**Petrol-electric heavy-lift multirotor: product brief**

**Who needs it and why**
- Contractors who supply mountain huts, masts and work sites. Battery drones land too soon, and helicopters cost too much for 50 kg.

**Goals**
- An uncrewed hybrid multirotor that hovers for an hour with its load and lands itself.

**Targets**
- Payload: 50 kg, slung below on the customer's four-leg sling with 10 mm hooks.
- Hover with payload: 1 hour on petrol.
- Generating power: 46 kW. Electrical system: 100 V DC, to suit our chargers.
- Take-off mass: 270 kg at most.
- Span over the propellers: 5.5 m at most. Height: 1.4 m at most.
- Packs down by hand, without tools, to pass a 4 m door with its propellers on.

**Loads and duty**
- Pull-up of 2.5 g at full mass.
- Normal touchdown at 0.5 m/s on tarmac, grass or ice, without damage.
- Hard touchdown at 1 m/s: parts may bend, none may break.

**Safety**
- If any one engine, rotor motor or power source fails, it still lands under control.
- If no engine runs, two minutes remain for landing.
- An emergency stop on the aircraft and one by radio, both independent of the autopilot.

**Environment**
- Outdoors, −10 to +40 °C, light rain, spilt petrol.

**Volume and cost**
- 40 aircraft a year.
- Factory cost: 95,000 euros each. Tooling: 25,000 euros for the whole aircraft.

**Who makes it**
- We are a small builder of unmanned aircraft with machining, sheet-metal, welding, composite and assembly shops. Regular suppliers cover castings, forgings, extrusions, mouldings, printing, coating, electronics, engines and standard parts.

---

**What 270 kg in hover asks for**

I size for the mass limit. Its weight is 2,650 N. A 2.5 g pull-up asks 2.5 × 2,650 / 6 = 1,104 N of each arm if there are six. The pod's own inertia takes back about 165 N, so 940 N bends the arm. After an hour about 25 kg of fuel is gone, so landing with the load aboard is at 245 kg.

**Twelve rotors inside 5.5 m**

Losing one motor must not lose a corner of the aircraft, which points to two motors per arm. I take six arms with coaxial pairs of 1,448 mm propellers on a circle of 1,765 mm radius. Neighbouring discs clear each other by 317 mm, and the span is 2 × (1,765 + 724) = 4,978 mm.

Six single rotors of the same total disc area would be 2.05 m across and need a span of at least 6.1 m. Twelve on one circle would need 7 m. Both lose. Coaxial pairs cost some efficiency, which I accept.

Each rotor lifts 221 N. The ideal power is 221^1.5 / √(2 × 1.225 × 1.65) = 1.63 kW, or 19.6 kW for twelve. At an assumed 47 % overall efficiency the hover takes 42 kW, or 440 A at 95 V.

**Power that survives a dead engine**

One 46 kW engine would be simpler, but its failure leaves only the battery. Two 23 kW sets leave half the power. The battery then adds about 200 A, which 22 Ah gives for over six minutes. With both engines stopped, 22 Ah × 88.8 V / 42 kW is 2.8 minutes.

Two-stroke engines, generators, active rectifiers and battery are bought. Each source has its own fuse, contactor and pair of leads to the busbars. Two stop loops run through the stop button and the radio receiver. Each holds one engine's ignition, fuel valves and contactor, and either holds the battery's contactor. A broken lead therefore stops one engine only.

**Two welded frames, split at the waist**

Bonded carbon tube would be lighter, but every node would need its own lug. At 40 a year and this cost, I saw and notch 6061 tube and weld it in jigs. Beside a weld it yields at 110 MPa and breaks at 165, and that sets the walls.

- The spokes are 60 × 4 mm. At the strut's outer edge the moment is 940 N × 1.02 m, less about 50 N·m for the inertia of tube and controllers. Over 9,240 mm³ that gives 98 MPa. A 3 mm wall would see 125.
- The legs are 38 × 4.5 mm. On bare skids I estimate 4.5 g at a 0.5 m/s touchdown, or 2.7 kN a leg. On ice the front leg then bends over 136 mm up to its gusset: 367 N·m / 3,560 mm³, plus 5 MPa along the leg, is 108 MPa. At 1 m/s it would be twice that, and the leg might break.
- So a rubber pad is bonded under the skid below each leg, 80 × 50 mm and 50 mm deep. At 40 Shore A it starts at 1.8 MPa × 4,000 mm² / 52 mm = 140 N/mm, and I count 300 for squeeze, speed and cold. The 4.5 g mean that the frame gives 1 mm for 478 N at each leg. Both in line make 184 N/mm, and with 61 kg on each leg a 1 m/s touchdown peaks at √(184,000 × 61) = 3.4 kN. The pads are EPDM, which stays soft in frost. Petrol swells it, so a soaked pad is changed.

The lower frame carries the generating plant, skids and payload eyes. The upper one carries spokes, hub and shelf. Deck and hub plate, both 3 mm laser-cut sheet, join the six spoke roots as a couple 69 mm apart.

**Arms that fold without unplugging anything**

Removable arms would mean parting six leads on each of six arms. Instead each arm swings 100° about a vertical pin beside the tube. The hinge halves are milled from 7075. A second pin locks them: half a turn of its lever works a 0.4 mm cam that draws the faces together, and a spring plunger holds the lever.

In the pull-up about 770 N·m crosses the joint. With the faces bearing some 30 mm above the pins' middle, the two 10 mm pins share 26 kN in double shear, about 83 MPa. Bending across the 44 mm lugs governs, about 1,100 MPa as clevis pins, and must still set their hardness or diameter. They are 420 stainless, turned, hardened and ground.

The arm tube is drawn 7075, 60 × 2.5 mm, sawn, then drilled and reamed in one jig so that hinge and pod stand square to each other.

**Motors built round bought windings**

The rotors are direct-drive outrunners, with no gearbox to fail. Stators and magnet rings are bought, rated 20 N·m with a 40 N·m peak. In hover each shaft takes about 3.1 kW at 1,550 rpm, or 19 N·m. If its partner fails, a motor may need about 38 N·m until landing.

Base and bell are turned from 6061, then milled for air slots and windows. The 420 shaft runs in two 6003 bearings 38 mm apart, centre to centre.

**Fuel on top, heat below**

The height limit keeps the tank flat. It covers the deck and feeds by gravity. It is rotomoulded in PA6, which petrol hardly swells or passes through, with drafted walls and one parting line. The nylon can grow 1 % with heat and damp, 4 mm at the pillars, so the pillars' holes leave 6 mm all round.

Each engine draws from a nose sump and the diagonally opposite tail sump, so one is covered in pitch or in bank. A 0.3 litre header tank bridges the moments when both combine. The canopy is vacuum-formed ASA with 5° of draft. Both need only cheap moulds, which the tooling budget requires.

The engines stand on rubber mounts on a bent 5052 tray. Lagged silencers wear 304 shields under the battery shelf. The distribution box is spun and opens downward, so rain and petrol run off it.

**Leads and hoses**

Feeders and signal leads run inside spokes and arms and through bell-mouthed liners in the hinges. A heat-set spiral in each spoke gives up 80 mm when the arm folds. Each controller has its own 125 A fuse and pair of leads. Fuel hoses are fire-sleeved. Coolant runs from pump through rectifier and engine to the radiator at the tail.

**Putting it together and taking it apart**

The plant is built on its tray and lowered into the landing frame. Hub, tank and shelf go onto the upper frame on the bench. The two frames then meet on four M8 and six M6 bolts, and part there again for an engine change. Arms follow, then the canopy, the battery and last the propellers. The battery slides out at the nose on its shelf.

**Check against the brief**

- Payload 50 kg: if two sling legs go slack at 2.5 g, each of the other two eyes carries 63 kg, and more as the legs slope. Of fixed eyes rated 140 kg along the shank I would count half across it, and legs sloping more than 26° would pass those 70 kg. So the eyes swivel to face the pull and are rated at least 126 kg in every direction, enough for legs sloping 60° (63 kg / cos 60°). To be tested with the sling. The 20 mm eyes take 10 mm hooks: met.
- One hour: about 25 kg of the 30 kg of fuel, by estimate. At the 285 kg below and +40 °C the hover takes some 47 kW, more than the generators give. To be tested once the weight is down.
- 46 kW and 100 V: met by the generators' rating, 2 × 23 kW.
- Take-off mass: the budget is 162 kg empty, 242 kg loaded. But the bought pieces list 95 kg, the made ones, mostly aluminium, come to about as much, and leads, hoses and coolant to some 15 kg. That is about 285 kg loaded: missed, by estimate. Some 15 kg must come off, or the buyer must allow it. To be weighed.
- Span 4.98 m of 5.5 and height 1.32 m of 1.4: met.
- Folding without tools: met, but for the straps. With propellers turned square to the arms and held by separate straps, not in the model yet, it measures 3.7 × 3.3 m and passes the door. It is still too wide for a closed lorry.
- 2.5 g pull-up: 98 of 110 MPa in the spokes, and an estimated 105 at the worst weld. At 285 kg that weld reaches 111 and needs a thicker wall. The hinge pins' hardness or diameter is still to be set. To be tested. In still air the motors' peak torque reaches only about 2.1 g.
- Normal touchdown: on the pads each leg takes 1.7 kN, which on ice makes 108 × 1.7 / 2.7 = 68 of 110 MPa. To be tested.
- Hard touchdown: on bare skids the side struts would reach an estimated 118 MPa, and on ice the legs would pass 165 MPa and might break. The pads hold each leg to 3.4 kN by calculation, 17 % under the 2.7 kN × 165 / 108 = 4.1 kN that may break it. At 136 MPa the legs may still bend, which the brief allows. This counts on four legs landing together; one leg first must still be worked out. To be tested, also at −10 °C.
- One failure, and two minutes without engines: 2.8 minutes by calculation, with a full, warm battery. Its charge at −10 °C and a winding's time at 38 N·m must be worked out. To be tested, like landing by itself. Busbars and autopilot remain common to all rotors.
- Both stops act without the autopilot: met. The button sits inside the ring of rotors, so while they turn only the radio stop is safe to use. No other part of the aircraft reaches out as far as the propellers, so the button can only serve while they stand. A yellow plate on either side of the canopy says so in 15 mm capitals. They read from 3 m, and the propellers' reach ends 2.2 m from the plates. Whether such a button is enough stays open until the buyer answers.
- Rain, petrol and temperature: to be tested. The motor bearings have only their own lip seals. Petrol attacks the canopy's ASA and polycarbonate parts such as the box lid: each needs another material or a petrol-proof coat.
- 40 a year, cost and tooling: not costed, to be priced before release. Sawn tube, laser-cut sheet, bought windings and simple moulds serve them.

One weakness stays. Each arm twists at an estimated 28 to 37 Hz, above the hover's 25 to 27 turns a second but inside the rotors' range. Propellers and bells are therefore balanced to G6.3. Whether that keeps the arm calm must still be measured, from hover up to the speed of a motor whose partner has failed.

design.py (build123d, millimetres) builds the pieces and their assembly, and ends with product, the parts list, where each made piece names the folder of its shop programs. Its other words: bodies: what moves as one, the first standing still; joins: how the copies of a body hold; joints: a tree, each at 0 in the pose drawn; stops: copies that meet at the end of a range; loops: pins that close a linkage; cables: drawn only; order: each copy with the way it comes from, and how far; show: about six seconds of the product at work; carries: the load of its use; yearly: how many are made in a year; spec: the ratings, loads, sizes and flows of such a product; drives: what moves each axis; tools: tool points with their payload; balances: it walks, flies, swims or balances. Part 1 of 5:

FILE: design.py
"""Petrol-electric heavy-lift multirotor: six folding arms, twelve coaxial rotors, two generating sets.

The nose, where the skids turn up, points to -x. Arm angles count from +x.
"""

import functools
import math
from typing import NamedTuple

from build123d import *


# ---------------------------------------------------------------- sizes: layout
ARM_Z = 1095
ROTOR_R = 1765
HINGE_R = 910
RING_R = 775
ARM_ANGLES = (30, 90, 150, 210, 270, 330)
PARKED = ((100, 20), (120, 60), (155, 55), (143, 113), (100, 12), (58, 77))  # heading of each arm's upper and lower propeller
CLEAR = {3: 3.4, 4: 4.5, 5: 5.5, 6: 6.6, 8: 9}  # ISO 273 clearance holes
PITCH = {3: 0.5, 4: 0.7, 5: 0.8, 6: 1, 8: 1.25}
LEAD_IN = 0.5

# ---------------------------------------------------------------- sizes: welded frames
SKID_D, SKID_WALL, SKID_Y = 40, 2.5, 600
SKID_NOSE_X, SKID_TAIL_X, SKID_TIP_Z = -1030, 882, 236
SKID_BEND_R = 90
SKID_PAD = (80, 50, 50, 8)  # length, width, depth under the skid, height of its cradle. The aircraft stands on these
SKID_Z = SKID_PAD[2] + SKID_D / 2
FRONT_FOOT_X, REAR_FOOT_X = -745, 670
# Beside a weld 6061 yields at 110 MPa and breaks at 165. A pull-up at 2.5 g and 270 kg asks at most 105 there
LEG_TUBE, CROSS_TUBE, GUSSET_TUBE = (38, 4.5), (28, 2), (18, 1.5)  # diameter, wall
SIDE_RAIL_BOX, SIDE_RAIL_Z = (25, 50, 2, 3), 468  # width, height, wall, corner radius
CROSS_Z, GUSSET_REACH = 425, 105
RAIL = 32
RAIL_BOX, CROSS_RAIL_BOX = (RAIL, RAIL, 2, 4), (RAIL, RAIL, 1.5, 4)  # the rails across the waist carry less
WAIST_Z, WAIST_Y = 823, 300  # the split between landing frame and ring frame
WAIST_X = WAIST_Y / math.tan(math.radians(ARM_ANGLES[0]))
BLOCK_IN, BLOCK_OUT, BLOCK_W, BLOCK_BOLT = 65, 35, 54, 52  # corner block, from the leg's axis
BLOCK_POCKET, BLOCK_POCKET_X, BLOCK_ROOF = (70, 46), -4, 5
FRONT_POST_X, REAR_POST_X = -290, 270
BEARER_XS, BEARER_TOP = (FRONT_POST_X, 100, REAR_POST_X), 476
SHELF_RAIL_XS = (0, 240)  # the first one takes the side struts' thrust across the frame
TIE_X = 70  # two bolts beside each side strut make one beam of the upper and the lower long rail
ARM_D, ARM_WALL, SPOKE_WALL = 60, 2.5, 4
RING_TUBE, CORNER_STRUT_TUBE, SIDE_STRUT_TUBE = (50, 1.5), (45, 8), (36, 5)
SPOKE_ROOT_R, STRUT_R, SIDE_STRUT_DROP = 210, 735, 6
VENT_D = 3  # lets the air out of a tube while it is welded shut
SLEEVE_OF, SLEEVE_HOLE, WELD_CHAMFER = {6: 16, 8: 14}, {6: 7, 8: 9}, 1.5  # crush sleeves for the bolts through box tubes, their welds dressed flush
# The M6 sleeves and the corner blocks are welded in solid. One jig then drills both frames, and a sleeve may have pulled 3 mm off its hole
EYE_Y = 370  # payload eyes
TAB, TAB_UP, TAB_HOLE = (28, 26, 4), 62, 10  # tie-down tab: reach, height, thickness

# ---------------------------------------------------------------- sizes: hub
CLAMP_L, CLAMP_W, CLAMP_H, CLAMP_GAP, CLAMP_BOLT = 88, 10, 33, 0.5, 37
DECK_CLAMP_R = 500
ROOT_R, ROOT_L, ROOT_W, ROOT_SCREW, ROOT_THREAD = 238, 44, 84, (12, 34), 15  # deck and hub plate carry the spokes' bending from block to block
PLATE_T = 3
DECK_Z = ARM_Z + CLAMP_H
DECK_TOP = DECK_Z + PLATE_T
HUB_D, HUB_OPENING, LID_D, LID_T, LID_SCREW_R, DRAIN_D = 540, 354, 388, 1.5, 185, 3  # fuses and terminals are reached from below, behind the lid
DECK_WINDOW = 104
SUMP_X, SUMP_Y = 450, 130  # the tank's four sumps hang through windows of the deck
DECK_WINDOWS = [(sx * x, sy * y) for x, y in ((130, 222), (285, 222), (315, 68), (SUMP_X, SUMP_Y)) for sx in (-1, 1) for sy in (-1, 1)]
PLATE_WAY, SHEET_WAY = 44, 25  # holes for cable grommets
BOX_R, BOX_H, BOX_T, BOX_BENDS, BOX_FLANGE_R, BOX_SCREW_R = 195, 52, 1.5, (6, 3), 215, 208  # inside of the distribution box; radii at its roof and flange
BOX_WAY_Z = 31  # the grommets in its wall, from the roof
CARRIER_D, CARRIER_T, CARRIER_BORE, CARRIER_SCREW_R, CARRIER_THREAD, TIP_ROOM = 216, 12, 140, 78, 9.5, (10, 3)
BUS_T = 8
PLUS_BUS, MINUS_BUS = (210, 174), (116, 76)  # outside and inside diameters
PLUS_R, MINUS_R = 96, 48  # terminal circles
FEED_ANGLES, BUS_FIXINGS, CARRIER_SCREWS = (0, 120, 240), (60, 180, 300), (45, 165, 285)
FUSE_SPREAD, FEED_SPREAD = 5.5, 10  # degrees to either side: the two fuses of an arm, the two poles of a source
FUSE_PITCH, FUSE_BLADE, FUSE_BODY = 50.8, (68, 16, 2), (29, 19, 10.7)  # MEGA bolt-down fuse
FUSE_R = PLUS_R + FUSE_PITCH
INSULATOR_D, INSULATOR_H = 20, CARRIER_T + BUS_T
ARM_LUG, TWIN_LUG, FEED_LUG, BATTERY_LUG = (14, 2, 26, 9), (16, 2, 30, 12), (20, 4, 40, 19), (24, 4, 44, 22)  # tongue's width and thickness, barrel's end and height

# ---------------------------------------------------------------- sizes: canopy and tank
CANOPY_L, CANOPY_W, CANOPY_CORNER, CANOPY_DRAFT, CANOPY_WALL, CANOPY_EDGE = 1040, 620, 45, 5, 2.5, 8
CROWN_X, CROWN_Y = 540, 325
CROWN_RIDGE, CROWN_EAVE = (170, 68), (56, -6)  # heights at the middle and at CROWN_X
STEP_SIDE = ((150, 40), (CROWN_X, 40), (CROWN_X, 168), (380, 168), (150, 132))  # x, z
STEP_FRONT = ((-108, 30), (108, 30), (62, 178), (-62, 178))  # y, z
STEP_TOP, STEP_EDGE, STEP_LEDGE = STEP_SIDE[2][1], 6, 3
CREASE_Y, CREASE_L, CREASE_R, CREASE_DEPTH = 200, 660, 6, 1.2  # a swage along each shoulder, running out at both ends
WINDOW_L, WINDOW_W, WINDOW_CORNER, WINDOW_T, WINDOW_LAP = 356, 190, 30, 2, 10
GROOVE_W, GROOVE_DEPTH, GROOVE_EDGE = 46, 22, 6
LATCH_Y = 297
LATCHES = [(0, -LATCH_Y), (0, LATCH_Y)]
CLINCH_HOLE, STANDOFF_HOLE = {4: 5.4, 6: 8.7}, 4.2  # self-clinching nuts and M3 standoffs
WELL_SPOTS = [(sx * 380, sy * 170) for sx in (-1, 1) for sy in (-1, 1)]
DIMPLE_D, DIMPLE_Z, DIMPLE_DRAFT, DIMPLE_EDGE = 24, 76, 20, 5  # floor of a screw well
FILLER_X, FILLER_D, FILLER_BORE, FILLER_HOLE, FILLER_TOP = 448, 50, 45, 61, 188
WELL_HOLE, LATCH_HOLE = 8, 5.5  # leave the canopy room to grow with heat
WARNING, WARNING_MID = (220, 38, 0.5), 24  # plate on the canopy's side; its middle, up the wall from the rim
WASHER = (18, 6.4, 1.6)  # DIN 9021 M6
FILLER_DOME = 12  # shuts the neck in the mould
FILLER_SEAL = (76, 55, 6.5)  # a foam ring, squeezed by 2, keeps spilt petrol out of the canopy
CAP_D, CAP_H = 62, 25
PAD_T = 6
TANK_WALL, TANK_GAP, TANK_EDGE = 3, 7, 9
TANK_L, TANK_W, TANK_CORNER = 1018, 566, 90
BEAD_R, BEAD_DEPTH, BEAD_L, BEAD_YS = 24, 4, 740, (-225, -105, 105, 225)  # stiffen the tank's floor
BAY_X, BAY_L, BAY_W, BAY_CORNER = -80, 410, 116, 25  # the avionics bay through the tank
PILLAR_FOOT, PILLAR_FLANGE, PILLAR_STEM, PILLAR_SEAT = 16, 48, 12, 24
PILLAR_PLAY, TANK_WASHER_T, TANK_WASHER_SQUEEZE = 6, 3, 0.5  # the nylon tank grows up to 1 % with heat and damp, and slides under rubber washers
PILLAR_FLANGE_Z = PAD_T + PILLAR_SEAT + TANK_WASHER_T - TANK_WASHER_SQUEEZE
# Each engine drains a nose sump and the tail sump diagonally across, so that one of its two is under fuel in any pitch or bank
OUTLETS = [(end * SUMP_X, -end * side * SUMP_Y) for side in (-1, 1) for end in (-1, 1)]
SUMP_D, SUMP_DEPTH, SUMP_DRAFT, OUTLET_D = 76, 20, 15, 16.5
OUTLET_THREAD, OUTLET_FLANGE, OUTLET_SHANK, OUTLET_STRAINER, FUEL_WAY = (16, 1.5), (32, 3), 26, (14, 7), 6  # bulkhead fitting
OUTLET_SEAL, OUTLET_SQUEEZE, OUTLET_NUT_H = 2, 0.3, 8
VALVE_D, VALVE_H, VALVE_THREAD, VALVE_SPOUT, VALVE_SPOUT_Z = 26, 44, 10, 30, -22  # from the end of the fitting
VALVE_RING = (14, 8, 1.5)  # DIN 7603 A 8 x 14: the valve's union nut crushes it between the fitting's end and the valve's seat

# ---------------------------------------------------------------- sizes: folding joint
SLEEVE_D, SLEEVE_BORE, SLEEVE_END, KNUCKLE_L = 68, 60.3, 110, 20  # the bore takes drawn tube at its upper limit, 60.2
KNUCKLE_W, KNUCKLE_WAY, KNUCKLE_FILLET = 54, 46, 4.5
PIN_D, PIN_Y, LUG_R, LUG_GAP, LUG_PLAY = 10, 43, 11, 44, 0.08
FOLD = 100
HEEL, LUG_RELIEF = 18, 1.5
STAY_R, STAY_HOLE = 30, 11  # an eye on each half, so far from the pivot. Folded, they line up and take the lock pin in double shear
END_GAP = 2  # between a tube's end and its socket's floor: the shoulder screw alone places the tube
EAR_W, EAR_DROP, EAR_FROM, SLIT_W = 24, 46, 50, 4
EAR_SCREW_XS, EAR_SCREW_Z = (66, 98), -39
CROSS_BOLT_X, FITTED_BOLT_X, SEAT_Y = 90, 66, 33
FITTED_D, FITTED_L, FITTED_THREAD = 8, 65, 11  # ISO 7379 shoulder screws in reamed holes set the rotors upright
SLIT_FROM, RIB_W, RIB_Z = 36, 16, 39
BUSH_D, BUSH_L = 14, 40
PIN_HEAD_D, PIVOT_HEAD_H, PIN_TAIL = 16, 4, 6
PIN_PLAY, PIN_ROOT, PIN_LEAD_IN = 0.04, 0.6, 0.8
CLIP_GROOVE, CLIP_T = 8, 1  # DIN 6799 8
LINER_PLAY, LINER_NECK, LINER_MOUTH, LINER_FLANGE = 0.2, 38, 43, (51, 1.5)  # bell mouths for the leads
# The lock pin drops in free. Half a turn of its lever draws the halves together with a cam, which comes to rest past centre
LOCK_TOP_D, CAM_D, CAM_THROW, CAM_ZS = 13, 10.8, 0.4, (-12, -55.8)
LOCK_BUSH = (16, 12, 20)
CAM_RELIEF = 0.04  # so much is left between the butting faces as the cam passes centre
LOCK_BUSH_X = (LOCK_BUSH[1] - CAM_D) / 2 - CAM_THROW - CAM_RELIEF
# The buffers are rings that bulge into their bores. Squeezed flush they fill 80 % of their pockets, and press back with 700 N together
BUFFER_D, BUFFER_BORE, BUFFER_T, BUFFER_SQUEEZE, BUFFER_SPOTS = 10, 5.5, 4, 0.4, [(-19.5, -26.5), (-19.5, 26.5)]
LOCK_HEAD_D, LOCK_HEAD_H, LOCK_KEY, LOCK_KEY_PLAY = 20, 17, 3, 0.2  # the lever lies in a slot of the head
LEVER_L, LEVER_TAIL, LEVER_W, LEVER_T, LEVER_BOSS = 140, 44, 14, 6, 24
INDEX_R, INDEX_D, INDEX_HOLE, INDEX_DEPTH = 95, 8, 8.6, 7.5  # the index plunger on the lever, and its holes
PLUNGER_THREAD, PLUNGER_L, PLUNGER_HEX, PLUNGER_KNOB, PLUNGER_STROKE = (12, 1.5), 17, (14, 5), (18, 9), 8
KEEPER_D, KEEPER_HEAD, KEEPER_PLAY = 10, (20, 4), 0.2

# ---------------------------------------------------------------- sizes: arm and pod
ESC_R = 1470
ESC_L, ESC_H, ESC_T, ESC_EAR, ESC_CLAMP = 160, 88, 50, 3, 73
GLAND_L, GLAND_PITCH, GLAND_Z = 16, 19, 21
GROMMET_R, GROMMET_HOLE = 1325, 25
POD_L, POD_W, POD_H, POD_STOP, POD_WAY = 74, 68, 104, 31, 50
POD_BOLT_X, POD_SPOT_FACE = -10, 16
POD_LIGHTENING_D, POD_LIGHTENING_AT = 10, 26.5  # four blind holes behind the cover
POD_SLEEVE_D, POD_SLEEVE_L = 63.5, 100
POST_L, POST_W, POST_CORNER, POST_WALL, POST_FLOOR, POST_SOCKET, POST_PLAY = 62, 46, 6, 2.5, 5, 18, 0.05
POST_SCREW_X, POST_SCREW_Z = 18, 43
COVER_T, COVER_SCREW_Y, COVER_SCREW_Z = 2, 28.5, 46
MOTOR_Z = 112  # a motor's foot, from the arm's axis
MOTOR_SCREWS = [(sx * 21, sy * 12) for sx in (-1, 1) for sy in (-1, 1)]

# ---------------------------------------------------------------- sizes: motor, from its foot
MOTOR_D, BELL_WALL = 145, 1.5
BASE_D, BASE_FOOT_D, BASE_RIM_Z, BASE_H = 140, 66, 11, 14
BASE_SLOTS, BASE_SLOT_R, BASE_RIB, BASE_SLOT_CORNER = 24, (39, 66), 3, 2.8
BASE_HUB_D, BASE_HUB_H, STATOR_BORE, STATOR_Z = 60, 20, 44, 25
BASE_RELIEF_D, BASE_RELIEF_Z = 92, 7  # the stator stands on the hub, so the dish round it is thinned
BEARING_BORE, BEARING_D, BEARING_W, BEARING_RING = 17, 35, 10, 22.8  # 6003
BEARING_ZS, BEARING_LAND, JOURNAL_D = (10, 48), 31, BEARING_BORE + 0.005  # k5
# The bearing under the propeller is pressed home, N7, with retaining compound against creep when hot, and a circlip takes the lift.
# The other one slides in its H7 seat until the nut is tight, and is bonded there
BEARING_SEAT, FLOATING_SEAT, BEARING_FLOAT = BEARING_D - 0.02, BEARING_D + 0.025, 0.2
CIRCLIP_T, CIRCLIP_W, CIRCLIP_GROOVE, CIRCLIP_GROOVE_W, CIRCLIP_LAND = 1.5, 3.4, 37, 1.6, 3  # DIN 472 35
SHAFT_BORE, SHAFT_BORE_TOP = 10, 42  # ends short of the bearing under the propeller
UNDERCUT_R, UNDERCUT_DEPTH, UNDERCUT_L, SHOULDER_D, FLANGE_ROOT = 0.8, 0.3, 2.5, 22, 2  # DIN 509 E 0.8 x 0.3 at the journal's shoulder
SPACER_D, SPACER_BORE, SPACER_L = 22, 17.5, BEARING_ZS[1] - BEARING_ZS[0] - BEARING_W  # keeps the lock nut's pull off the balls
PILOT_H = 2
STATOR_D, STATOR_H, STATOR_TEETH, MAGNETS, AIR_GAP = 129.6, 26, 36, 42, 0.7
BELL_Z, BELL_SHOULDER, BELL_TOP, BELL_LID, BELL_TOP_D = 16, 63, 76, 3, 134
BELL_BOSS_D, MOTOR_H = 56, 78
BELL_WINDOWS, WINDOW_Z, WINDOW_H, WINDOW_CUTTER, WINDOW_R = 12, 65.5, 6, 32, 76
FLANGE_D, FLANGE_T, SPIGOT_D, PROP_PILOT, LOCK_NUT_H = 44, 8, 20, 10, 6
PROP_SCREW_R = 16
PROP_R, PROP_HUB_D, PROP_HUB_T, PROP_PLATE_D, PROP_PLATE_T = 724, 64, 18, 56, 3
# radius, chord, how far the leading edge stands ahead, thickness, twist
BLADE = ((20, 48, 24, 16, 0), (70, 58, 28, 16, 5), (130, 100, 36, 16, 17), (200, 134, 44, 14, 17), (330, 122, 42, 11, 13), (480, 94, 34, 8, 9), (620, 66, 25, 5, 7), (700, 48, 16, 4, 6), (PROP_R, 24, 3, 2, 6))

# ---------------------------------------------------------------- sizes: generating plant
SHEET_T, SHEET_R = 2, 3
TRAY_X, TRAY_W, TRAY_LIP, TRAY_T, TRAY_R = (-415, 452), 560, 22, 3, 4
TRAY_TOP = BEARER_TOP + TRAY_T
TRAY_BOLT_Y = 262
TRAY_WINDOW = 110  # for cooling air
TRAY_EAR, CHEEK_BOLT_XS, CHEEK_BOLT_Z = (82, 38), (18, 44), 22  # the lips rise at the nose and take the stand's cheeks
ENGINE_X, ENGINE_YS, ENGINE_Z = 5, (-155, 115), 595  # where each crankshaft meets its generator
CASE_L, CASE_W, BLOCK_HALF = 190, 130, 55
MOUNT_XS, MOUNT_Y, MOUNT_D, MOUNT_H = (22, 168), 90, 30, 20
BRACKET_T, BRACKET_R, BRACKET_FOOT = 4, 5, 108
BRACKET_SCREWS = ((68, 12), (110, -36))  # x, z from the crankshaft
SPARK_PLUG_XS, SPARK_PLUG_WAY = (55, 137), 34
BARREL_X, CARB_SCREWS = (8, 184), ((-25, 138), (25, 110))
SERVO_SCREW_ZS = (150, 198)
CARB_X, CARB_Z, THROTTLE_ARM, LINK_L, THROTTLE_SWING = -28, 124, 18, 60, 70
HORN_Y, LINK_Y, LINK_T, LINK_PIN = 31, 34.2, 1.5, 4
SILENCER_Y, SILENCER_Z, SILENCER_D, SILENCER_X = 112, 162, 80, (-120, 170)
PORT_X, PORT_Z, PORT_SCREW = 95, 98, 33
# Both exhausts leave the frame on the right, above and outside the payload's slings
TAILPIPE_X, TAILPIPE_TUBE, TAILPIPE_DROOP, TAILPIPE_LS, ELBOW_L = 215, (30, 1), 20, (220, 135), 48
# The short tailpipe moves with its engine. The long one is held by the frame, and a bellows takes up 5 mm of rock and its growth
BELLOWS_L, BELLOWS_D, BELLOWS_CUFF, BELLOWS_FOLDS = 200, 40, 25, 15
COUPLER_L, PIPE_CLIP_W, PIPE_CLIP_T, PIPE_CLIP_BOSS = 40, 20, 2, (14, 13)
JACKET_T, JACKET_BANDS = 5, (-95, 20, 120)  # microporous lagging keeps the skin of a silencer at 400 C near 115 C
SHIELD_XS, SHIELD_T, SHIELD_GAP = (-60, 140), 0.6, 3
STAND_X, STAND_W, STAND_H, STAND_CHEEK, STAND_FOOT = -345, TRAY_W - 2 * TRAY_T, 235, 62, 40
RECTIFIER_Y, RECTIFIER_Z, RECTIFIER = 10, 610, (200, 150, 55)
STAND_WINDOW = (140, 90)  # covered by a rectifier's cold plate
RECTIFIER_YS = [y + RECTIFIER_Y for y in ENGINE_YS]
PHASE_STUDS, BUS_STUDS, STUD_H = [(u, -50) for u in (-24, 0, 24)], [(u, 50) for u in (-20, 20)], 12
SOCKETS, SOCKET_H = [(u, 0) for u in range(-45, 46, 18)], 10
WATER_PORTS, PORT_H, SPOUT_D = [(-75, 30), (75, 30)], 22, 16
PUMP_X, PUMP_Y = -230, -65
PUMP_AXIS, PUMP_INLET, PUMP_VOLUTE, PUMP_OUTLET = 40, 65, 30, 86
WATER_IN, WATER_OUT, FUEL_IN = (222, 0, -40), (210, 0, 178), (CARB_X - 20, -52, CARB_Z)  # on the engine
# Each engine draws from a header tank of 0.3 l, a minute of hover, low on the cold side of the stand where gravity keeps it full
HEADER_TANK, HEADER_TANK_X, HEADER_TANK_YS = (50, 60, 115), -377, (-53, 13)
FUEL_SPOUT_D, FUEL_SPOUT_L, FUEL_SPOUT_X, FUEL_SPOUT_Z, FUEL_SPOUT_WAY = 8, 16, 13, 22, 12
FUEL_SPOUT_REACH = 52  # from the tank's middle, through the stand
RADIATOR_X, RADIATOR_T, RADIATOR_W, RADIATOR_Z = 455, 45, 406, (498, 1033)
SHROUD_X, SHROUD_T = 365, 1.5
RADIATOR_FOOT_Y, RADIATOR_SCREW_ZS = 150, (540, 991)
STUB_X, STUB_ZS = 345, (528, 1003)
HEADER_H, FILL_Y, FILL_Z, FILL_D = 20, 170, 1044, 12  # the radiator's tanks, and the elbows on top that lead to the reservoirs
FAN_D, FAN_ZS, FAN_SCREW_R, FAN_SCREW_ANGLE = 250, (633, 898), 137, 22.5
STAY_Y, STAY_W, STAY_SCREW = 125, 24, 50
SHELF_X, SHELF_W, SHELF_LIP = (-WAIST_X - RAIL / 2, SHELF_RAIL_XS[1] + RAIL / 2), 500, 16  # it carries the battery all the way out to the nose
SHELF_Z = WAIST_Z + RAIL
SHELF_TOP = SHELF_Z + SHEET_T
SHELF_BOLT_Y = 228  # beside the battery's way
SHELF_WINDOWS, SHELF_WINDOW_W = ((-490, -345), (-325, -180)), 340  # it is whole between the silencers and the battery
BATTERY_X, BATTERY = -40, (250, 370, 112)
BATTERY_FLANGE, BATTERY_SCREW, BATTERY_HANDLE = (230, 420, 4), (100, 200), (150, 50, 16)
RESERVOIR_D, RESERVOIR_H, RESERVOIR_Z, RESERVOIR_BOLT_ZS = 60, 176, 945, (965, 1025)  # outside the deck, where they can be filled; 0.15 l of air stays over the coolant
RESERVOIR_BOSS, RESERVOIR_SPOUT, RESERVOIR_POST_TOP = 36, 45, 1045
CONTACTOR_AT, CONTACTOR, CONTACTOR_STUDS, STOP_AT = (160, -85), (80, 90, 70), (20, 25), (165, 195)
CONVERTER_ATS, CONVERTER = ((150, 42), (210, 42)), (54, 100, 42)
FUSE_HOLDER, FUSE_HOLDER_THREAD, FUSE_HOLDER_Y = (16, 14, 22), (12, 1), -35  # in a converter's lid: diameter, height and depth
RECEIVER_AT, RECEIVER = (210, 128), (60, 48, 34)
LEAD_WAY = (104, 18)

# ---------------------------------------------------------------- sizes: avionics
BOARD_L, BOARD_W, BOARD_T, BOARD_X, BOARD_HOLE = 160, 80, 1.6, -120, 4.5
BOARD_LIFT, SOCKET_FLOOR = 7, 2
BOARD_SOCKETS = {
    "supply 1": (-63, 31), "supply 2": (63, 31), "stop 1": (-46, 31), "stop 2": (46, 31), "valves 1": (-28, 31), "valves 2": (28, 31), "contactor": (12, 31),
    "antenna 1": (-68, -20), "compass": (-57, -20), "autopilot 1": (-36, -20), "radio": (-14, -20),
    "battery": (0, -20), "set 1": (13, -20), "autopilot 2": (35, -20), "set 2": (55, -20), "antenna 2": (68, -20), "autopilot 3": (0, -9),
    **{f"{level} {k + 1}": (side * (10.5 + 11 * k), -34) for side, level in ((-1, "upper"), (1, "lower")) for k in range(6)},
}
DAMPER_SPOTS, DAMPER_H = [(BAY_X + sx * 140, sy * 48) for sx in (-1, 1) for sy in (-1, 1)], 70
AVIONICS_TRAY = (396, 108)
ANTENNA_XS = (BAY_X - 174, BAY_X + 174)  # so far apart that they give the heading
RADIO_X, AVIONICS_WAY_X, AERIAL_X, COMPASS_X = 76, 46, -370, -485

# ---------------------------------------------------------------- features shared by many pieces
UP = (Align.CENTER, Align.CENTER, Align.MIN)
DOWN = (Align.CENTER, Align.CENTER, Align.MAX)
SIGNS = (-1, 1)


def polar(r, angle):
    return r * math.cos(math.radians(angle)), r * math.sin(math.radians(angle))


def corners(x, y):
    return [(sx * x, sy * y) for sx in SIGNS for sy in SIGNS]


def facing(way, at):
    """The plane that looks along +X, -X, +Y, -Y, +Z or -Z from that coordinate."""
    normal = Vector(*(int(way[0] + "1") * (way[1] == axis) for axis in "XYZ"))
    return Plane(Vector(*(at * (way[1] == axis) for axis in "XYZ")), x_dir=(0, 1, 0) if way[1] == "X" else (1, 0, 0), z_dir=normal)


def spots_on(way, at, spots):
    """Places on that plane. A spot gives the two other coordinates, in the order x, y, z."""
    plane, k = facing(way, at), "XYZ".index(way[1])
    return [Plane((*spot[:k], at, *spot[k:]), plane.x_dir, plane.z_dir).location for spot in spots]


def drill(way, at, spots, d, depth):
    with Locations(*spots_on(way, at, spots)):
        Cylinder(d / 2, depth, align=DOWN, mode=Mode.SUBTRACT)


def tap(way, at, spots, m, depth):
    """Blind threads, with the core hole two pitches deeper."""
    drill(way, at, spots, m, depth)
    drill(way, at, spots, m - PITCH[m], depth + 2 * PITCH[m])


def lead_in(way, at, spots, d, size=LEAD_IN):
    with Locations(*spots_on(way, at, spots)):
        Cone(d / 2, d / 2 + size, size, align=DOWN, mode=Mode.SUBTRACT)


def boss(way, at, spots, d, height):
    with Locations(*spots_on(way, at, spots)):
        Cylinder(d / 2, height, align=UP)


def brick(xs, ys, zs, radius=0, along=Axis.Z, mode=Mode.ADD):
    """A box between two values on each axis, its edges along one axis rounded."""
    solid = Solid.make_box(abs(xs[1] - xs[0]), abs(ys[1] - ys[0]), abs(zs[1] - zs[0]), Plane((min(xs), min(ys), min(zs))))
    add(solid.fillet(radius, solid.edges().filter_by(along)) if radius else solid, mode=mode)


def span(size, middle=0):
    return middle - size / 2, middle + size / 2


def outline(points, plane=Plane.XY):
    """A face from corners (u, v) or (u, v, radius)."""
    face = Face(Wire.make_polygon([p[:2] for p in points]))
    for u, v, *radius in points:
        if radius and radius[0]:
            face = face.fillet_2d(radius[0], [face.vertices().sort_by_distance((u, v, 0))[0]])
    return plane * (face if face.normal_at().Z > 0 else -face)


def turned(points):
    """Revolves corners (radius, z) about Z."""
    revolve(outline(points, Plane.XZ), Axis.Z)


def flange(start, end, t, r, shape):
    """Bends a flange up from the edge of a sheet that lies on z = 0, left of start to end.
    shape: its free corners (along the edge, height over z = 0), from the end back to the start."""
    a, along = Vector(start), (Vector(end) - Vector(start))
    out = along.normalized().cross(Vector(0, 0, 1))
    edge = outline([(0, 0), (along.length, 0), (along.length, t), (0, t)], Plane(a, along, out))
    revolve(edge, Axis(a + Vector(0, 0, r + t), -along), 90)
    extrude(outline([(0, r + t), (along.length, r + t), *shape], Plane(a + out * r, along, out)), t)


def lip(start, end, t, r, height, corner=4):
    length = math.dist(start, end)
    flange(start, end, t, r, [(length, height, corner), (0, height, corner)])


# ---------------------------------------------------------------- welded frames
class Member(NamedTuple):
    """A frame tube from a to b. It is sawn off at planes (point, outward normal) and notched to the tubes it meets."""

    a: Vector
    b: Vector
    section: tuple  # (d, wall) or (w, h, wall, r)
    up: tuple = (0, 0, 1)
    sawn: tuple = ()
    notched: tuple = ()

    @property
    def plane(self):
        along = (self.b - self.a).normalized()
        return Plane(self.a, along, Vector(self.up) - along * along.dot(Vector(self.up)))

    @property
    def place(self):
        return self.plane.location

    @property
    def length(self):
        return (self.b - self.a).length

    def at_height(self, z):
        return self.a + (self.b - self.a) * ((z - self.a.Z) / (self.b.Z - self.a.Z))


def section_of(member, hollow=True):
    """The tube's section, square to its own X."""
    with BuildSketch(Plane.YZ) as section:
        if len(member.section) == 2:
            d, wall = member.section
            Circle(d / 2)
            if hollow:
                Circle(d / 2 - wall, mode=Mode.SUBTRACT)
        else:
            w, h, wall, r = member.section
            RectangleRounded(w, h, r)
            if hollow:
                RectangleRounded(w - 2 * wall, h - 2 * wall, r - wall, mode=Mode.SUBTRACT)
    return section.sketch.face()


def frame_tube(member, vent=True):
    """Adds the member, along X from its end a, to the part being built."""
    own, spare = member.place.inverse(), 80
    extrude(Pos(-spare, 0, 0) * section_of(member), member.length + 2 * spare, dir=(1, 0, 0))
    for point, normal in saw_planes(member):
        split(bisect_by=Plane(point, z_dir=normal), keep=Keep.BOTTOM)
    for other in member.notched:
        room = Solid.extrude(Pos(-spare, 0, 0) * section_of(other, hollow=False), (other.length + 2 * spare, 0, 0))
        add(own * other.place * room, mode=Mode.SUBTRACT)
    if vent:
        drill("-Z", -underside(member), [(vent_x(member), 0)], VENT_D, underside(member))


def saw_planes(member):
    """Both end cuts in the member's own frame; square where no plane is given."""
    ends = [(Vector(0, 0, 0), Vector(-1, 0, 0)), (Vector(member.length, 0, 0), Vector(1, 0, 0))]
    for point, normal in member.sawn:
        p = member.plane.to_local_coords(Vector(point))
        n = member.plane.to_local_coords(Vector(point) + Vector(normal)) - p
        ends[n.X > 0] = (Vector(p.dot(n) / n.X, 0, 0), n.normalized())
    return ends


def underside(member):
    return member.section[len(member.section) == 4] / 2


def vent_x(member):
    return round(member.length * (0.3 if member.length > 300 else 0.5))


def skid_axis(side):
    return Member(Vector(SKID_NOSE_X, side * SKID_Y, SKID_Z), Vector(SKID_TAIL_X, side * SKID_Y, SKID_Z), (SKID_D, SKID_WALL))


def leg(end, side):
    """end: -1 at the nose, 1 at the tail; side: -1 left, 1 right."""
    foot = Vector(FRONT_FOOT_X if end < 0 else REAR_FOOT_X, side * SKID_Y, SKID_Z)
    top = Vector(end * WAIST_X, side * WAIST_Y, WAIST_Z - RAIL)
    return Member(foot, top, LEG_TUBE, sawn=((top, (0, 0, 1)),), notched=(skid_axis(side),))


def side_rail(side):
    legs = leg(-1, side), leg(1, side)
    return Member(*(one.at_height(SIDE_RAIL_Z) for one in legs), SIDE_RAIL_BOX, up=tuple(legs[0].b - legs[0].a), notched=legs)


def cross_tube(end):
    legs = leg(end, -1), leg(end, 1)
    return Member(*(one.at_height(CROSS_Z) for one in legs), CROSS_TUBE, up=tuple(legs[0].b - legs[0].a), notched=legs)


def gusset(end, side):
    one, knee = leg(end, side), leg(end, side).at_height(CROSS_Z)
    down = (one.a - one.b).normalized()
    return Member(knee + down * GUSSET_REACH, knee - Vector(0, side * GUSSET_REACH, 0), GUSSET_TUBE, notched=(one, cross_tube(end)))


def bearer(x):
    z, faces = BEARER_TOP - RAIL / 2, []
    for side in SIGNS:
        out = side_rail(side).plane.y_dir * side
        faces.append((side_rail(side).a - out * (SIDE_RAIL_BOX[0] / 2), out))
    return Member(Vector(x, -EYE_Y, z), Vector(x, EYE_Y, z), RAIL_BOX, sawn=tuple(faces))


def post(x, side):
    return Member(Vector(x, side * WAIST_Y, BEARER_TOP), Vector(x, side * WAIST_Y, WAIST_Z - RAIL), RAIL_BOX, up=(0, side, 0))


def long_rail(level, side):
    """level: -1 in the landing frame, 1 in the ring frame."""
    z = WAIST_Z + level * RAIL / 2
    return Member(*(Vector(end * (WAIST_X - BLOCK_IN), side * WAIST_Y, z) for end in SIGNS), RAIL_BOX, up=(0, side, 0))


def end_rail(level, end):
    z = WAIST_Z + level * RAIL / 2
    return Member(*(Vector(end * WAIST_X, side * (WAIST_Y - BLOCK_W / 2), z) for side in SIGNS), CROSS_RAIL_BOX, up=(end, 0, 0))


def shelf_rail(x):
    return Member(*(Vector(x, side * (WAIST_Y - RAIL / 2), WAIST_Z + RAIL / 2) for side in SIGNS), CROSS_RAIL_BOX)


def reservoir_post(side):
    return Member(Vector(REAR_POST_X, side * WAIST_Y, SHELF_Z), Vector(REAR_POST_X, side * WAIST_Y, RESERVOIR_POST_TOP), RAIL_BOX, up=(0, side, 0))


def spoke(angle):
    return Member(Vector(*polar(SPOKE_ROOT_R, angle), ARM_Z), Vector(*polar(HINGE_R - KNUCKLE_L - END_GAP, angle), ARM_Z), (ARM_D, SPOKE_WALL))


def ring_tube(angle):
    return Member(*(Vector(*polar(RING_R, a), ARM_Z) for a in (angle, angle + 60)), RING_TUBE, notched=(spoke(angle), spoke(angle + 60)))


def corner_strut(angle):
    foot = Vector(*polar(math.hypot(WAIST_X, WAIST_Y), angle), WAIST_Z + RAIL)
    return Member(foot, Vector(*polar(STRUT_R, angle), ARM_Z), CORNER_STRUT_TUBE, sawn=((foot, (0, 0, -1)),), notched=(spoke(angle),))


def side_strut(side):
    """Its foot is notched over the corner of the rail."""
    foot, top = Vector(0, side * (WAIST_Y + RAIL / 2), WAIST_Z + RAIL - SIDE_STRUT_DROP), Vector(0, side * STRUT_R, ARM_Z)
    back = (foot - top).normalized()
    return Member(foot, top, SIDE_STRUT_TUBE, sawn=((foot + back * (RAIL / 2 + 4), back),), notched=(long_rail(1, side), spoke(side * 90)))


CORNER_ANGLES = [a for a in ARM_ANGLES if a % 90]
ENDS_SIDES = corners(1, 1)
CROSS_HOLES = ((CROSS_BOLT_X, CLEAR[6]), (FITTED_BOLT_X, FITTED_D))


def make_skid():
    rise = SKID_TIP_Z - SKID_Z
    with BuildPart() as skid:
        with BuildLine(Plane.XZ) as path:
            FilletPolyline((SKID_TAIL_X, 0), (SKID_NOSE_X, 0), (SKID_NOSE_X, rise), radius=SKID_BEND_R)
        with BuildSketch(Plane.YZ.offset(SKID_TAIL_X)):
            Circle(SKID_D / 2)
            Circle(SKID_D / 2 - SKID_WALL, mode=Mode.SUBTRACT)
        sweep(path=path.line)
    return skid.part


def plain_member(member):
    with BuildPart() as tube:
        frame_tube(member)
    return tube.part


def make_front_left_leg():
    return plain_member(leg(-1, -1))


def make_front_right_leg():
    return mirrored(make_front_left_leg())


def make_rear_left_leg():
    return plain_member(leg(1, -1))


def make_rear_right_leg():
    return mirrored(make_rear_left_leg())


def mirrored(piece):
    with BuildPart() as other_hand:
        add(piece)
        mirror(about=Plane.XZ, mode=Mode.REPLACE)
    return other_hand.part


def make_side_rail():
    return plain_member(side_rail(-1))


def make_front_cross_tube():
    return plain_member(cross_tube(-1))


def make_rear_cross_tube():
    return plain_member(cross_tube(1))


def make_front_gusset():
    return plain_member(in_knee_plane(-1, -1))


def make_rear_gusset():
    return plain_member(in_knee_plane(1, -1))


def in_knee_plane(end, side):
    """A gusset with its Z in the plane of leg and cross tube, so that left and right are one piece."""
    one = gusset(end, side)
    return one._replace(up=tuple(leg(end, side).at_height(CROSS_Z) - one.a))


def sleeve_seats(axis, xs, m):
    """Holes across a box rail for crush sleeves, chamfered for their welds."""
    spots = [(x, 0) for x in xs]
    drill("+" + axis, RAIL / 2, spots, SLEEVE_OF[m], RAIL)
    for sign, side in zip("-+", SIGNS):
        lead_in(sign + axis, side * RAIL / 2, spots, SLEEVE_OF[m], WELD_CHAMFER)


def make_bearer():
    with BuildPart() as tube:
        frame_tube(bearer(0), vent=False)
        sleeve_seats("Z", [EYE_Y + side * TRAY_BOLT_Y for side in SIGNS], 6)
        sleeve_seats("Y", (0, 2 * EYE_Y), 8)  # payload eyes
    return tube.part


def make_post():
    return plain_member(post(0, 1))


def make_long_rail():
    member = long_rail(1, 1)
    with BuildPart() as tube:
        frame_tube(member)
        sleeve_seats("Y", [member.length / 2 + side * TIE_X for side in SIGNS], 6)
    return tube.part


def make_end_rail():
    return plain_member(end_rail(1, 1))


def make_nose_rail():
    """Two bolts go through both of these into the shelf."""
    member = end_rail(1, -1)
    with BuildPart() as tube:
        frame_tube(member)
        sleeve_seats("Y", [member.length / 2 + side * SHELF_BOLT_Y for side in SIGNS], 6)
    return tube.part


def make_reservoir_post():
    with BuildPart() as tube:
        frame_tube(reservoir_post(1))
        sleeve_seats("Z", [z - SHELF_Z for z in RESERVOIR_BOLT_ZS], 6)
    return tube.part


def make_radiator_rail():
    member = end_rail(-1, 1)
    with BuildPart() as tube:
        frame_tube(member, vent=False)
        sleeve_seats("Z", [member.length / 2 + side * STAY_Y for side in SIGNS], 6)
    return tube.part


def make_shelf_rail():
    member = shelf_rail(0)
    with BuildPart() as tube:
        frame_tube(member, vent=False)
        sleeve_seats("Z", [member.length / 2 + side * SHELF_BOLT_Y for side in SIGNS], 6)
    return tube.part


def make_bolt_sleeve():
    return ring_of(SLEEVE_OF[6], SLEEVE_HOLE[6], RAIL)


def make_eye_sleeve():
    return ring_of(SLEEVE_OF[8], SLEEVE_HOLE[8], RAIL)


def make_spoke():
    member = spoke(0)
    with BuildPart() as tube:
        frame_tube(member, vent=False)
        for x, d in CROSS_HOLES:
            drill("+Y", ARM_D / 2, [(HINGE_R - x - SPOKE_ROOT_R, 0)], d, ARM_D)
    return tube.part


def make_root_block():
    """Welded round a spoke at both faces; origin on the spoke's axis."""
    with BuildPart() as block:
        brick(span(ROOT_L), span(ROOT_W), span(2 * CLAMP_H), 2, Axis.X)
        drill("+X", ROOT_L / 2, [(0, 0)], SLEEVE_BORE, ROOT_L)
        for sign, side in zip("-+", SIGNS):
            lead_in(sign + "X", side * ROOT_L / 2, [(0, 0)], SLEEVE_BORE, WELD_CHAMFER)
            tap(sign + "Z", side * CLAMP_H, corners(*ROOT_SCREW), 8, ROOT_THREAD)
    return block.part


def make_ring_tube():
    return plain_member(ring_tube(30))


def make_corner_strut():
    return plain_member(corner_strut(30))


def make_side_strut():
    return plain_member(side_strut(1))


def make_corner_block():
    """Lies with its pocket on the split of the waist frame; a leg or strut is welded over its origin."""
    with BuildPart() as block:
        brick((-BLOCK_IN, BLOCK_OUT), span(BLOCK_W), (0, RAIL), 3)
        brick(span(BLOCK_POCKET[0], BLOCK_POCKET_X), span(BLOCK_POCKET[1]), (0, RAIL - BLOCK_ROOF), 6.5, mode=Mode.SUBTRACT)
        drill("+Z", RAIL, [(-BLOCK_BOLT, 0)], CLEAR[8], RAIL)
    return block.part


def welded_tab(reach, hole):
    _, height, t = TAB
    with BuildPart() as tab:
        extrude(outline([(0, -height / 2), (reach, -height / 2, 8), (reach, height / 2, 8), (0, height / 2)]), t)
        drill("+Z", t, [(reach - height / 2, 0)], hole, t)
    return tab.part


def make_tie_down_tab():
    return welded_tab(TAB[0], TAB_HOLE)


CLIP_TAB_REACH = REAR_POST_X - RAIL / 2 - ENGINE_X - TAILPIPE_X  # from the right rear post to the long tailpipe's axis


def make_clip_tab():
    return welded_tab(CLIP_TAB_REACH + TAB[1] / 2, TAB_HOLE)


def make_post_plug():
    """Origin on the end of the tube."""
    width, _, wall, corner = RAIL_BOX
    with BuildPart() as plug:
        brick(span(width), span(width), (0, 3), corner)
        brick(span(width - 2 * wall + 0.4), span(width - 2 * wall + 0.4), (-10, 0), corner - wall)
        brick(span(width - 4 * wall), span(width - 4 * wall), (-10, 0), mode=Mode.SUBTRACT)
    return plug.part


def make_skid_pad():
    """Bonded under a skid below a leg, clear of the leg's weld; origin on the skid's underside."""
    length, width, depth, cradle = SKID_PAD
    with BuildPart() as pad:
        brick(span(length), span(width), (-depth, cradle), 5, Axis.Y)
        drill("+X", length / 2, [(0, SKID_D / 2)], SKID_D, length)
    return pad.part


def make_skid_plug():
    bore = SKID_D / 2 - SKID_WALL + 0.4
    with BuildPart() as plug:
        turned([(0, 4), (SKID_D / 2, 4, 2), (SKID_D / 2, 0), (bore, 0), (bore, -14), (bore - 1, -16), (bore - 4, -16), (bore - 4, 0), (0, 0)])
    return plug.part


# ---------------------------------------------------------------- canopy and tank, from the underside of the deck
def crown(inset):
    """All that lies below the canopy's doubly curved roof, or so far under it."""
    with BuildPart() as roof:
        for k in range(-4, 5):
            x, u = CROWN_X * k / 4, k / 4
            ridge, eave = (mid + (end - mid) * u * u for mid, end in (CROWN_RIDGE, CROWN_EAVE))
            ridge_fall, eave_fall = (2 * u * (end - mid) / CROWN_X for mid, end in (CROWN_RIDGE, CROWN_EAVE))
            across = math.tan(2 * math.atan((ridge - eave) / CROWN_Y))
            ridge -= inset * math.hypot(1, ridge_fall)
            eave -= inset * math.hypot(1, eave_fall, across)
            with BuildSketch(Plane.YZ.offset(x)):
                with BuildLine():
                    ThreePointArc((-CROWN_Y, eave), (0, ridge), (CROWN_Y, eave))
                    Polyline((CROWN_Y, eave), (CROWN_Y, -60), (-CROWN_Y, -60), (-CROWN_Y, eave))
                make_face()
        loft()
    return roof.part


def drafted(length, width, corner, angle, z0, z1, centre=(0, 0)):
    """A rounded box with these sizes at z = 0, narrower upward by the draft angle."""
    lean = z0 * math.tan(math.radians(angle))
    with BuildPart() as box:
        with BuildSketch(Plane((*centre, z0))):
            RectangleRounded(length - 2 * lean, width - 2 * lean, corner - lean)
        extrude(amount=z1 - z0)
        draft(box.faces().filter_by(lambda face: abs(face.normal_at().Z) < 0.5), Plane.XY.offset(z0), angle)
    return box.part


def tail_step(walls, inset, edge):
    with BuildPart() as step:
        add(walls)
        for points, plane in ((STEP_SIDE, Plane.XZ), (STEP_FRONT, Plane.YZ)):
            with BuildSketch(plane):
                add(outline(points))
                if inset:
                    offset(amount=-inset, kind=Kind.INTERSECTION)
            extrude(amount=CANOPY_L, both=True, mode=Mode.INTERSECT)
        floor = step.part.bounding_box().min.Z
        fillet([e for e in step.edges() if e.center().Z > floor + 1 and e.center().X > STEP_SIDE[0][0] + 20], edge)
    return step.part


def roof_point(x, y):
    ridge, eave = (mid + (end - mid) * (x / CROWN_X) ** 2 for mid, end in (CROWN_RIDGE, CROWN_EAVE))
    r = (CROWN_Y ** 2 + (ridge - eave) ** 2) / (2 * (ridge - eave))
    return Vector(x, y, ridge - r + math.sqrt(r * r - y * y))


def crease(side, inset):
    def centre(x, depth):
        on = roof_point(x, side * CREASE_Y)
        normal = (roof_point(x + 1, on.Y) - roof_point(x - 1, on.Y)).cross(roof_point(x, on.Y + 1) - roof_point(x, on.Y - 1)).normalized()
        return on + normal * (CREASE_R - depth)

    path = Edge.make_three_point_arc(centre(-CREASE_L / 2, -CREASE_DEPTH / 2), centre(0, CREASE_DEPTH), centre(CREASE_L / 2, -CREASE_DEPTH / 2))
    with BuildPart() as swage:
        with BuildSketch(Plane(path @ 0, z_dir=path % 0)):
            Circle(CREASE_R + inset)
        sweep(path=path)
    return swage.part


def roof_edges(part):
    """The rim of a body's lofted roof."""
    return max(part.faces(), key=lambda face: face.area * (face.center().Z > 40)).outer_wire().edges()


@functools.cache
def canopy_form(inset):
    """The canopy as a solid: its outside at inset 0, its forming tool at CANOPY_WALL. It runs on below the rim."""
    under = CANOPY_WALL - inset
    walls = drafted(CANOPY_L - 2 * inset, CANOPY_W - 2 * inset, CANOPY_CORNER - inset, CANOPY_DRAFT, -30, 200)
    with BuildPart() as form:
        add(walls)
        add(crown(inset), mode=Mode.INTERSECT)
        fillet(roof_edges(form.part), CANOPY_EDGE - inset)
        add(tail_step(Pos(-STEP_LEDGE, 0, 0) * walls, inset, STEP_EDGE - inset))
        for side in SIGNS:
            add(crease(side, inset), mode=Mode.SUBTRACT)
            centre = (0, side * CANOPY_W / 2)
            groove = drafted(GROOVE_W + 2 * inset, 2 * (GROOVE_DEPTH + inset), 8 + inset, -CANOPY_DRAFT, PLATE_T + under, 140, centre)
            add(groove.fillet(3 + inset, groove.faces().sort_by(Axis.Z)[0].edges()), mode=Mode.SUBTRACT)
            fillet(form.edges(Select.NEW), GROOVE_EDGE - inset)
        floor = DIMPLE_D / 2 + inset * math.tan(math.radians(45 - DIMPLE_DRAFT / 2))
        with Locations(*[(x, y, DIMPLE_Z + under) for x, y in WELL_SPOTS]):
            Cone(floor, floor + 50 * math.tan(math.radians(DIMPLE_DRAFT)), 50, align=UP, mode=Mode.SUBTRACT)
        fillet(form.edges(Select.NEW), DIMPLE_EDGE - inset)
    return form.part


def window_plan(inset):
    with BuildPart() as plan:
        brick(span(WINDOW_L - 2 * inset), span(WINDOW_W - 2 * inset), (100, 200), WINDOW_CORNER - inset)
    return plan.part

def make_canopy():
    with BuildPart() as canopy:
        add(canopy_form(0))
        add(canopy_form(CANOPY_WALL), mode=Mode.SUBTRACT)
        split(bisect_by=Plane.XY, keep=Keep.TOP)
        add(window_plan(0), mode=Mode.SUBTRACT)
        drill("+Z", STEP_TOP, [(FILLER_X, 0)], FILLER_HOLE, 2 * CANOPY_WALL)
        drill("+Z", DIMPLE_Z + CANOPY_WALL, WELL_SPOTS, WELL_HOLE, CANOPY_WALL)
        drill("+Z", PLATE_T + CANOPY_WALL, LATCHES, LATCH_HOLE, CANOPY_WALL)
    return canopy.part


def make_window():
    """Lets the satellite signals through to the antennas. It lies flush, bonded from below by its flange."""
    with BuildPart() as window:
        add(window_plan(0.5) & crown(0))
        add(window_plan(-WINDOW_LAP) & crown(CANOPY_WALL + 0.1))
        add(crown(CANOPY_WALL + WINDOW_T), mode=Mode.SUBTRACT)
        add(window_plan(WINDOW_LAP / 2) & crown(WINDOW_T), mode=Mode.SUBTRACT)
    return window.part


def make_warning_plate():
    length, height, t = WARNING
    with BuildPart() as plate:
        brick(span(length), span(height), (0, t), 4)
    return plate.part


TANK_FLOOR = PLATE_T + PAD_T
SUMP_FLOOR = TANK_FLOOR - SUMP_DEPTH


@functools.cache
def tank_form(inset):
    """The tank as a solid: its outside at inset 0, the room for the fuel at TANK_WALL."""
    floor, edge, top = TANK_FLOOR + inset, TANK_EDGE - inset, 200
    walls = drafted(TANK_L - 2 * inset, TANK_W - 2 * inset, TANK_CORNER - inset, CANOPY_DRAFT, floor, top)
    with BuildPart() as form:
        add(walls)
        add(crown(TANK_GAP + inset), mode=Mode.INTERSECT)
        add(drafted(BAY_L + 2 * inset, BAY_W + 2 * inset, BAY_CORNER + inset, -2, 0, top, (BAY_X, 0)), mode=Mode.SUBTRACT)
        roof = max(form.faces(), key=lambda face: face.area * (face.center().Z > 40))
        fillet(roof.edges() + form.faces().sort_by(Axis.Z)[0].edges(), edge)
        add(tail_step(walls, TANK_GAP + inset, edge))  # lets the air under the crown out to the neck
        fillet(form.edges(Select.NEW), 4 + inset)
        with Locations((FILLER_X, 0, 0)):
            add(filler_neck(inset))
        fillet(form.edges(Select.NEW), 2 + inset)
        with Locations(*WELL_SPOTS):
            add(pillar_well(inset), mode=Mode.SUBTRACT)
        fillet([e for e in form.edges(Select.NEW) if e.center().Z > TANK_FLOOR + PILLAR_SEAT], edge)
        with Locations(*[Pos(0, y, TANK_FLOOR + BEAD_DEPTH - BEAD_R) * Rot(0, 90, 0) for y in BEAD_YS]):
            add(bead(BEAD_R + inset), mode=Mode.SUBTRACT)
        with Locations(*OUTLETS):
            add(sump(inset))
        fillet(form.edges(Select.NEW), 3 + inset)
    return form.part


def sump(inset):
    lean, top = math.radians(SUMP_DRAFT), TANK_FLOOR + 2 * TANK_WALL
    radius = lambda z: SUMP_D / 2 - inset / math.cos(lean) + (z - TANK_FLOOR) * math.tan(lean)
    with BuildPart() as cup:
        turned([(0, SUMP_FLOOR + inset), (radius(SUMP_FLOOR + inset), SUMP_FLOOR + inset, TANK_EDGE - inset), (radius(top), top), (0, top)])
    return cup.part


def bead(r):
    with BuildPart() as capsule:
        with BuildSketch(Plane.XZ):
            SlotCenterToCenter(BEAD_L, 2 * r, rotation=90)
            split(bisect_by=Plane.YZ)
        revolve(axis=Axis.Z)
    return capsule.part


def filler_neck(inset):
    r, foot, top = FILLER_D / 2 - inset, STEP_TOP - 2 * TANK_GAP, FILLER_TOP + FILLER_DOME - inset
    with BuildPart() as neck:
        turned([(0, foot), (r, foot), (r, top, TANK_EDGE - inset), (0, top)])
    return neck.part


def pillar_well(inset):
    """The way for a pillar: a wide well down to the seat of its flange, then a narrow hole."""
    narrow, wide, seat, floor = PILLAR_FOOT / 2 + PILLAR_PLAY + inset, PILLAR_FLANGE / 2 + PILLAR_PLAY + 3 + inset, TANK_FLOOR + PILLAR_SEAT - inset, TANK_FLOOR + inset
    with BuildPart() as well:
        turned([(0, 0), (wide, 0), (wide, floor), (narrow, floor, 6 - inset), (narrow + 0.5, seat, 6 - inset), (wide, seat, 3 + inset), (wide + 6, 140), (0, 140)])
    return well.part


def make_tank():
    with BuildPart() as tank:
        add(tank_form(0))
        add(tank_form(TANK_WALL), mode=Mode.SUBTRACT)
        split(bisect_by=Plane.XY.offset(FILLER_TOP), keep=Keep.BOTTOM)
        drill("+Z", FILLER_TOP, [(FILLER_X, 0)], FILLER_BORE, FILLER_TOP - STEP_TOP)
        drill("-Z", SUMP_FLOOR, OUTLETS, OUTLET_D, 2 * TANK_WALL)
    return tank.part


def make_tank_pillar():
    """Stands on the deck, holds the tank down by its flange and carries the canopy."""
    seat, top = PILLAR_FLANGE_Z, DIMPLE_Z - PLATE_T
    with BuildPart() as pillar:
        turned([(0, 0), (PILLAR_FOOT / 2 - LEAD_IN, 0), (PILLAR_FOOT / 2, LEAD_IN), (PILLAR_FOOT / 2, seat), (PILLAR_FLANGE / 2, seat), (PILLAR_FLANGE / 2, seat + 4), (PILLAR_STEM / 2, seat + 4), (PILLAR_STEM / 2, top), (0, top)])
        tap("-Z", 0, [(0, 0)], 6, 16)
        tap("+Z", top, [(0, 0)], 6, 16)
    return pillar.part


def make_filler_cap():
    inside, plug, skirt = FILLER_TOP - STEP_TOP - 1, FILLER_BORE / 2 + 0.5, FILLER_D / 2 + 1
    with BuildPart() as cap:
        turned([(skirt, 0), (CAP_D / 2, 0), (CAP_D / 2 - 1, CAP_H, 3), (0, CAP_H), (0, 2), (plug - 2, 2), (plug, 5), (plug, inside), (skirt, inside)])
        drill("+Z", CAP_H, [polar(CAP_D / 2 + 2.5, a) for a in range(0, 360, 30)], 8, CAP_H - 4)
    return cap.part


def make_outlet_bush():
    """A bulkhead fitting with a strainer; origin under its flange, inside the tank."""
    shank, bore, (brim, t), (strainer, height) = OUTLET_THREAD[0] / 2, FUEL_WAY / 2, OUTLET_FLANGE, OUTLET_STRAINER
    with BuildPart() as bush:
        turned([(bore, -OUTLET_SHANK), (shank - 1, -OUTLET_SHANK), (shank, 1 - OUTLET_SHANK), (shank, 0), (brim / 2, 0), (brim / 2, t), (strainer / 2, t), (strainer / 2, t + height), (bore, t + height)])
        drill("+X", strainer / 2, [(0, t + height / 2)], height - 2, strainer)
    return bush.part


def make_outlet_nut():
    with BuildPart() as part:
        Cylinder(OUTLET_FLANGE[0] / 2, 2, align=UP)
        with BuildSketch():
            RegularPolygon(11, 6, major_radius=False)
        extrude(amount=OUTLET_NUT_H)
        drill("+Z", OUTLET_NUT_H, [(0, 0)], OUTLET_THREAD[0], OUTLET_NUT_H)
    return part.part
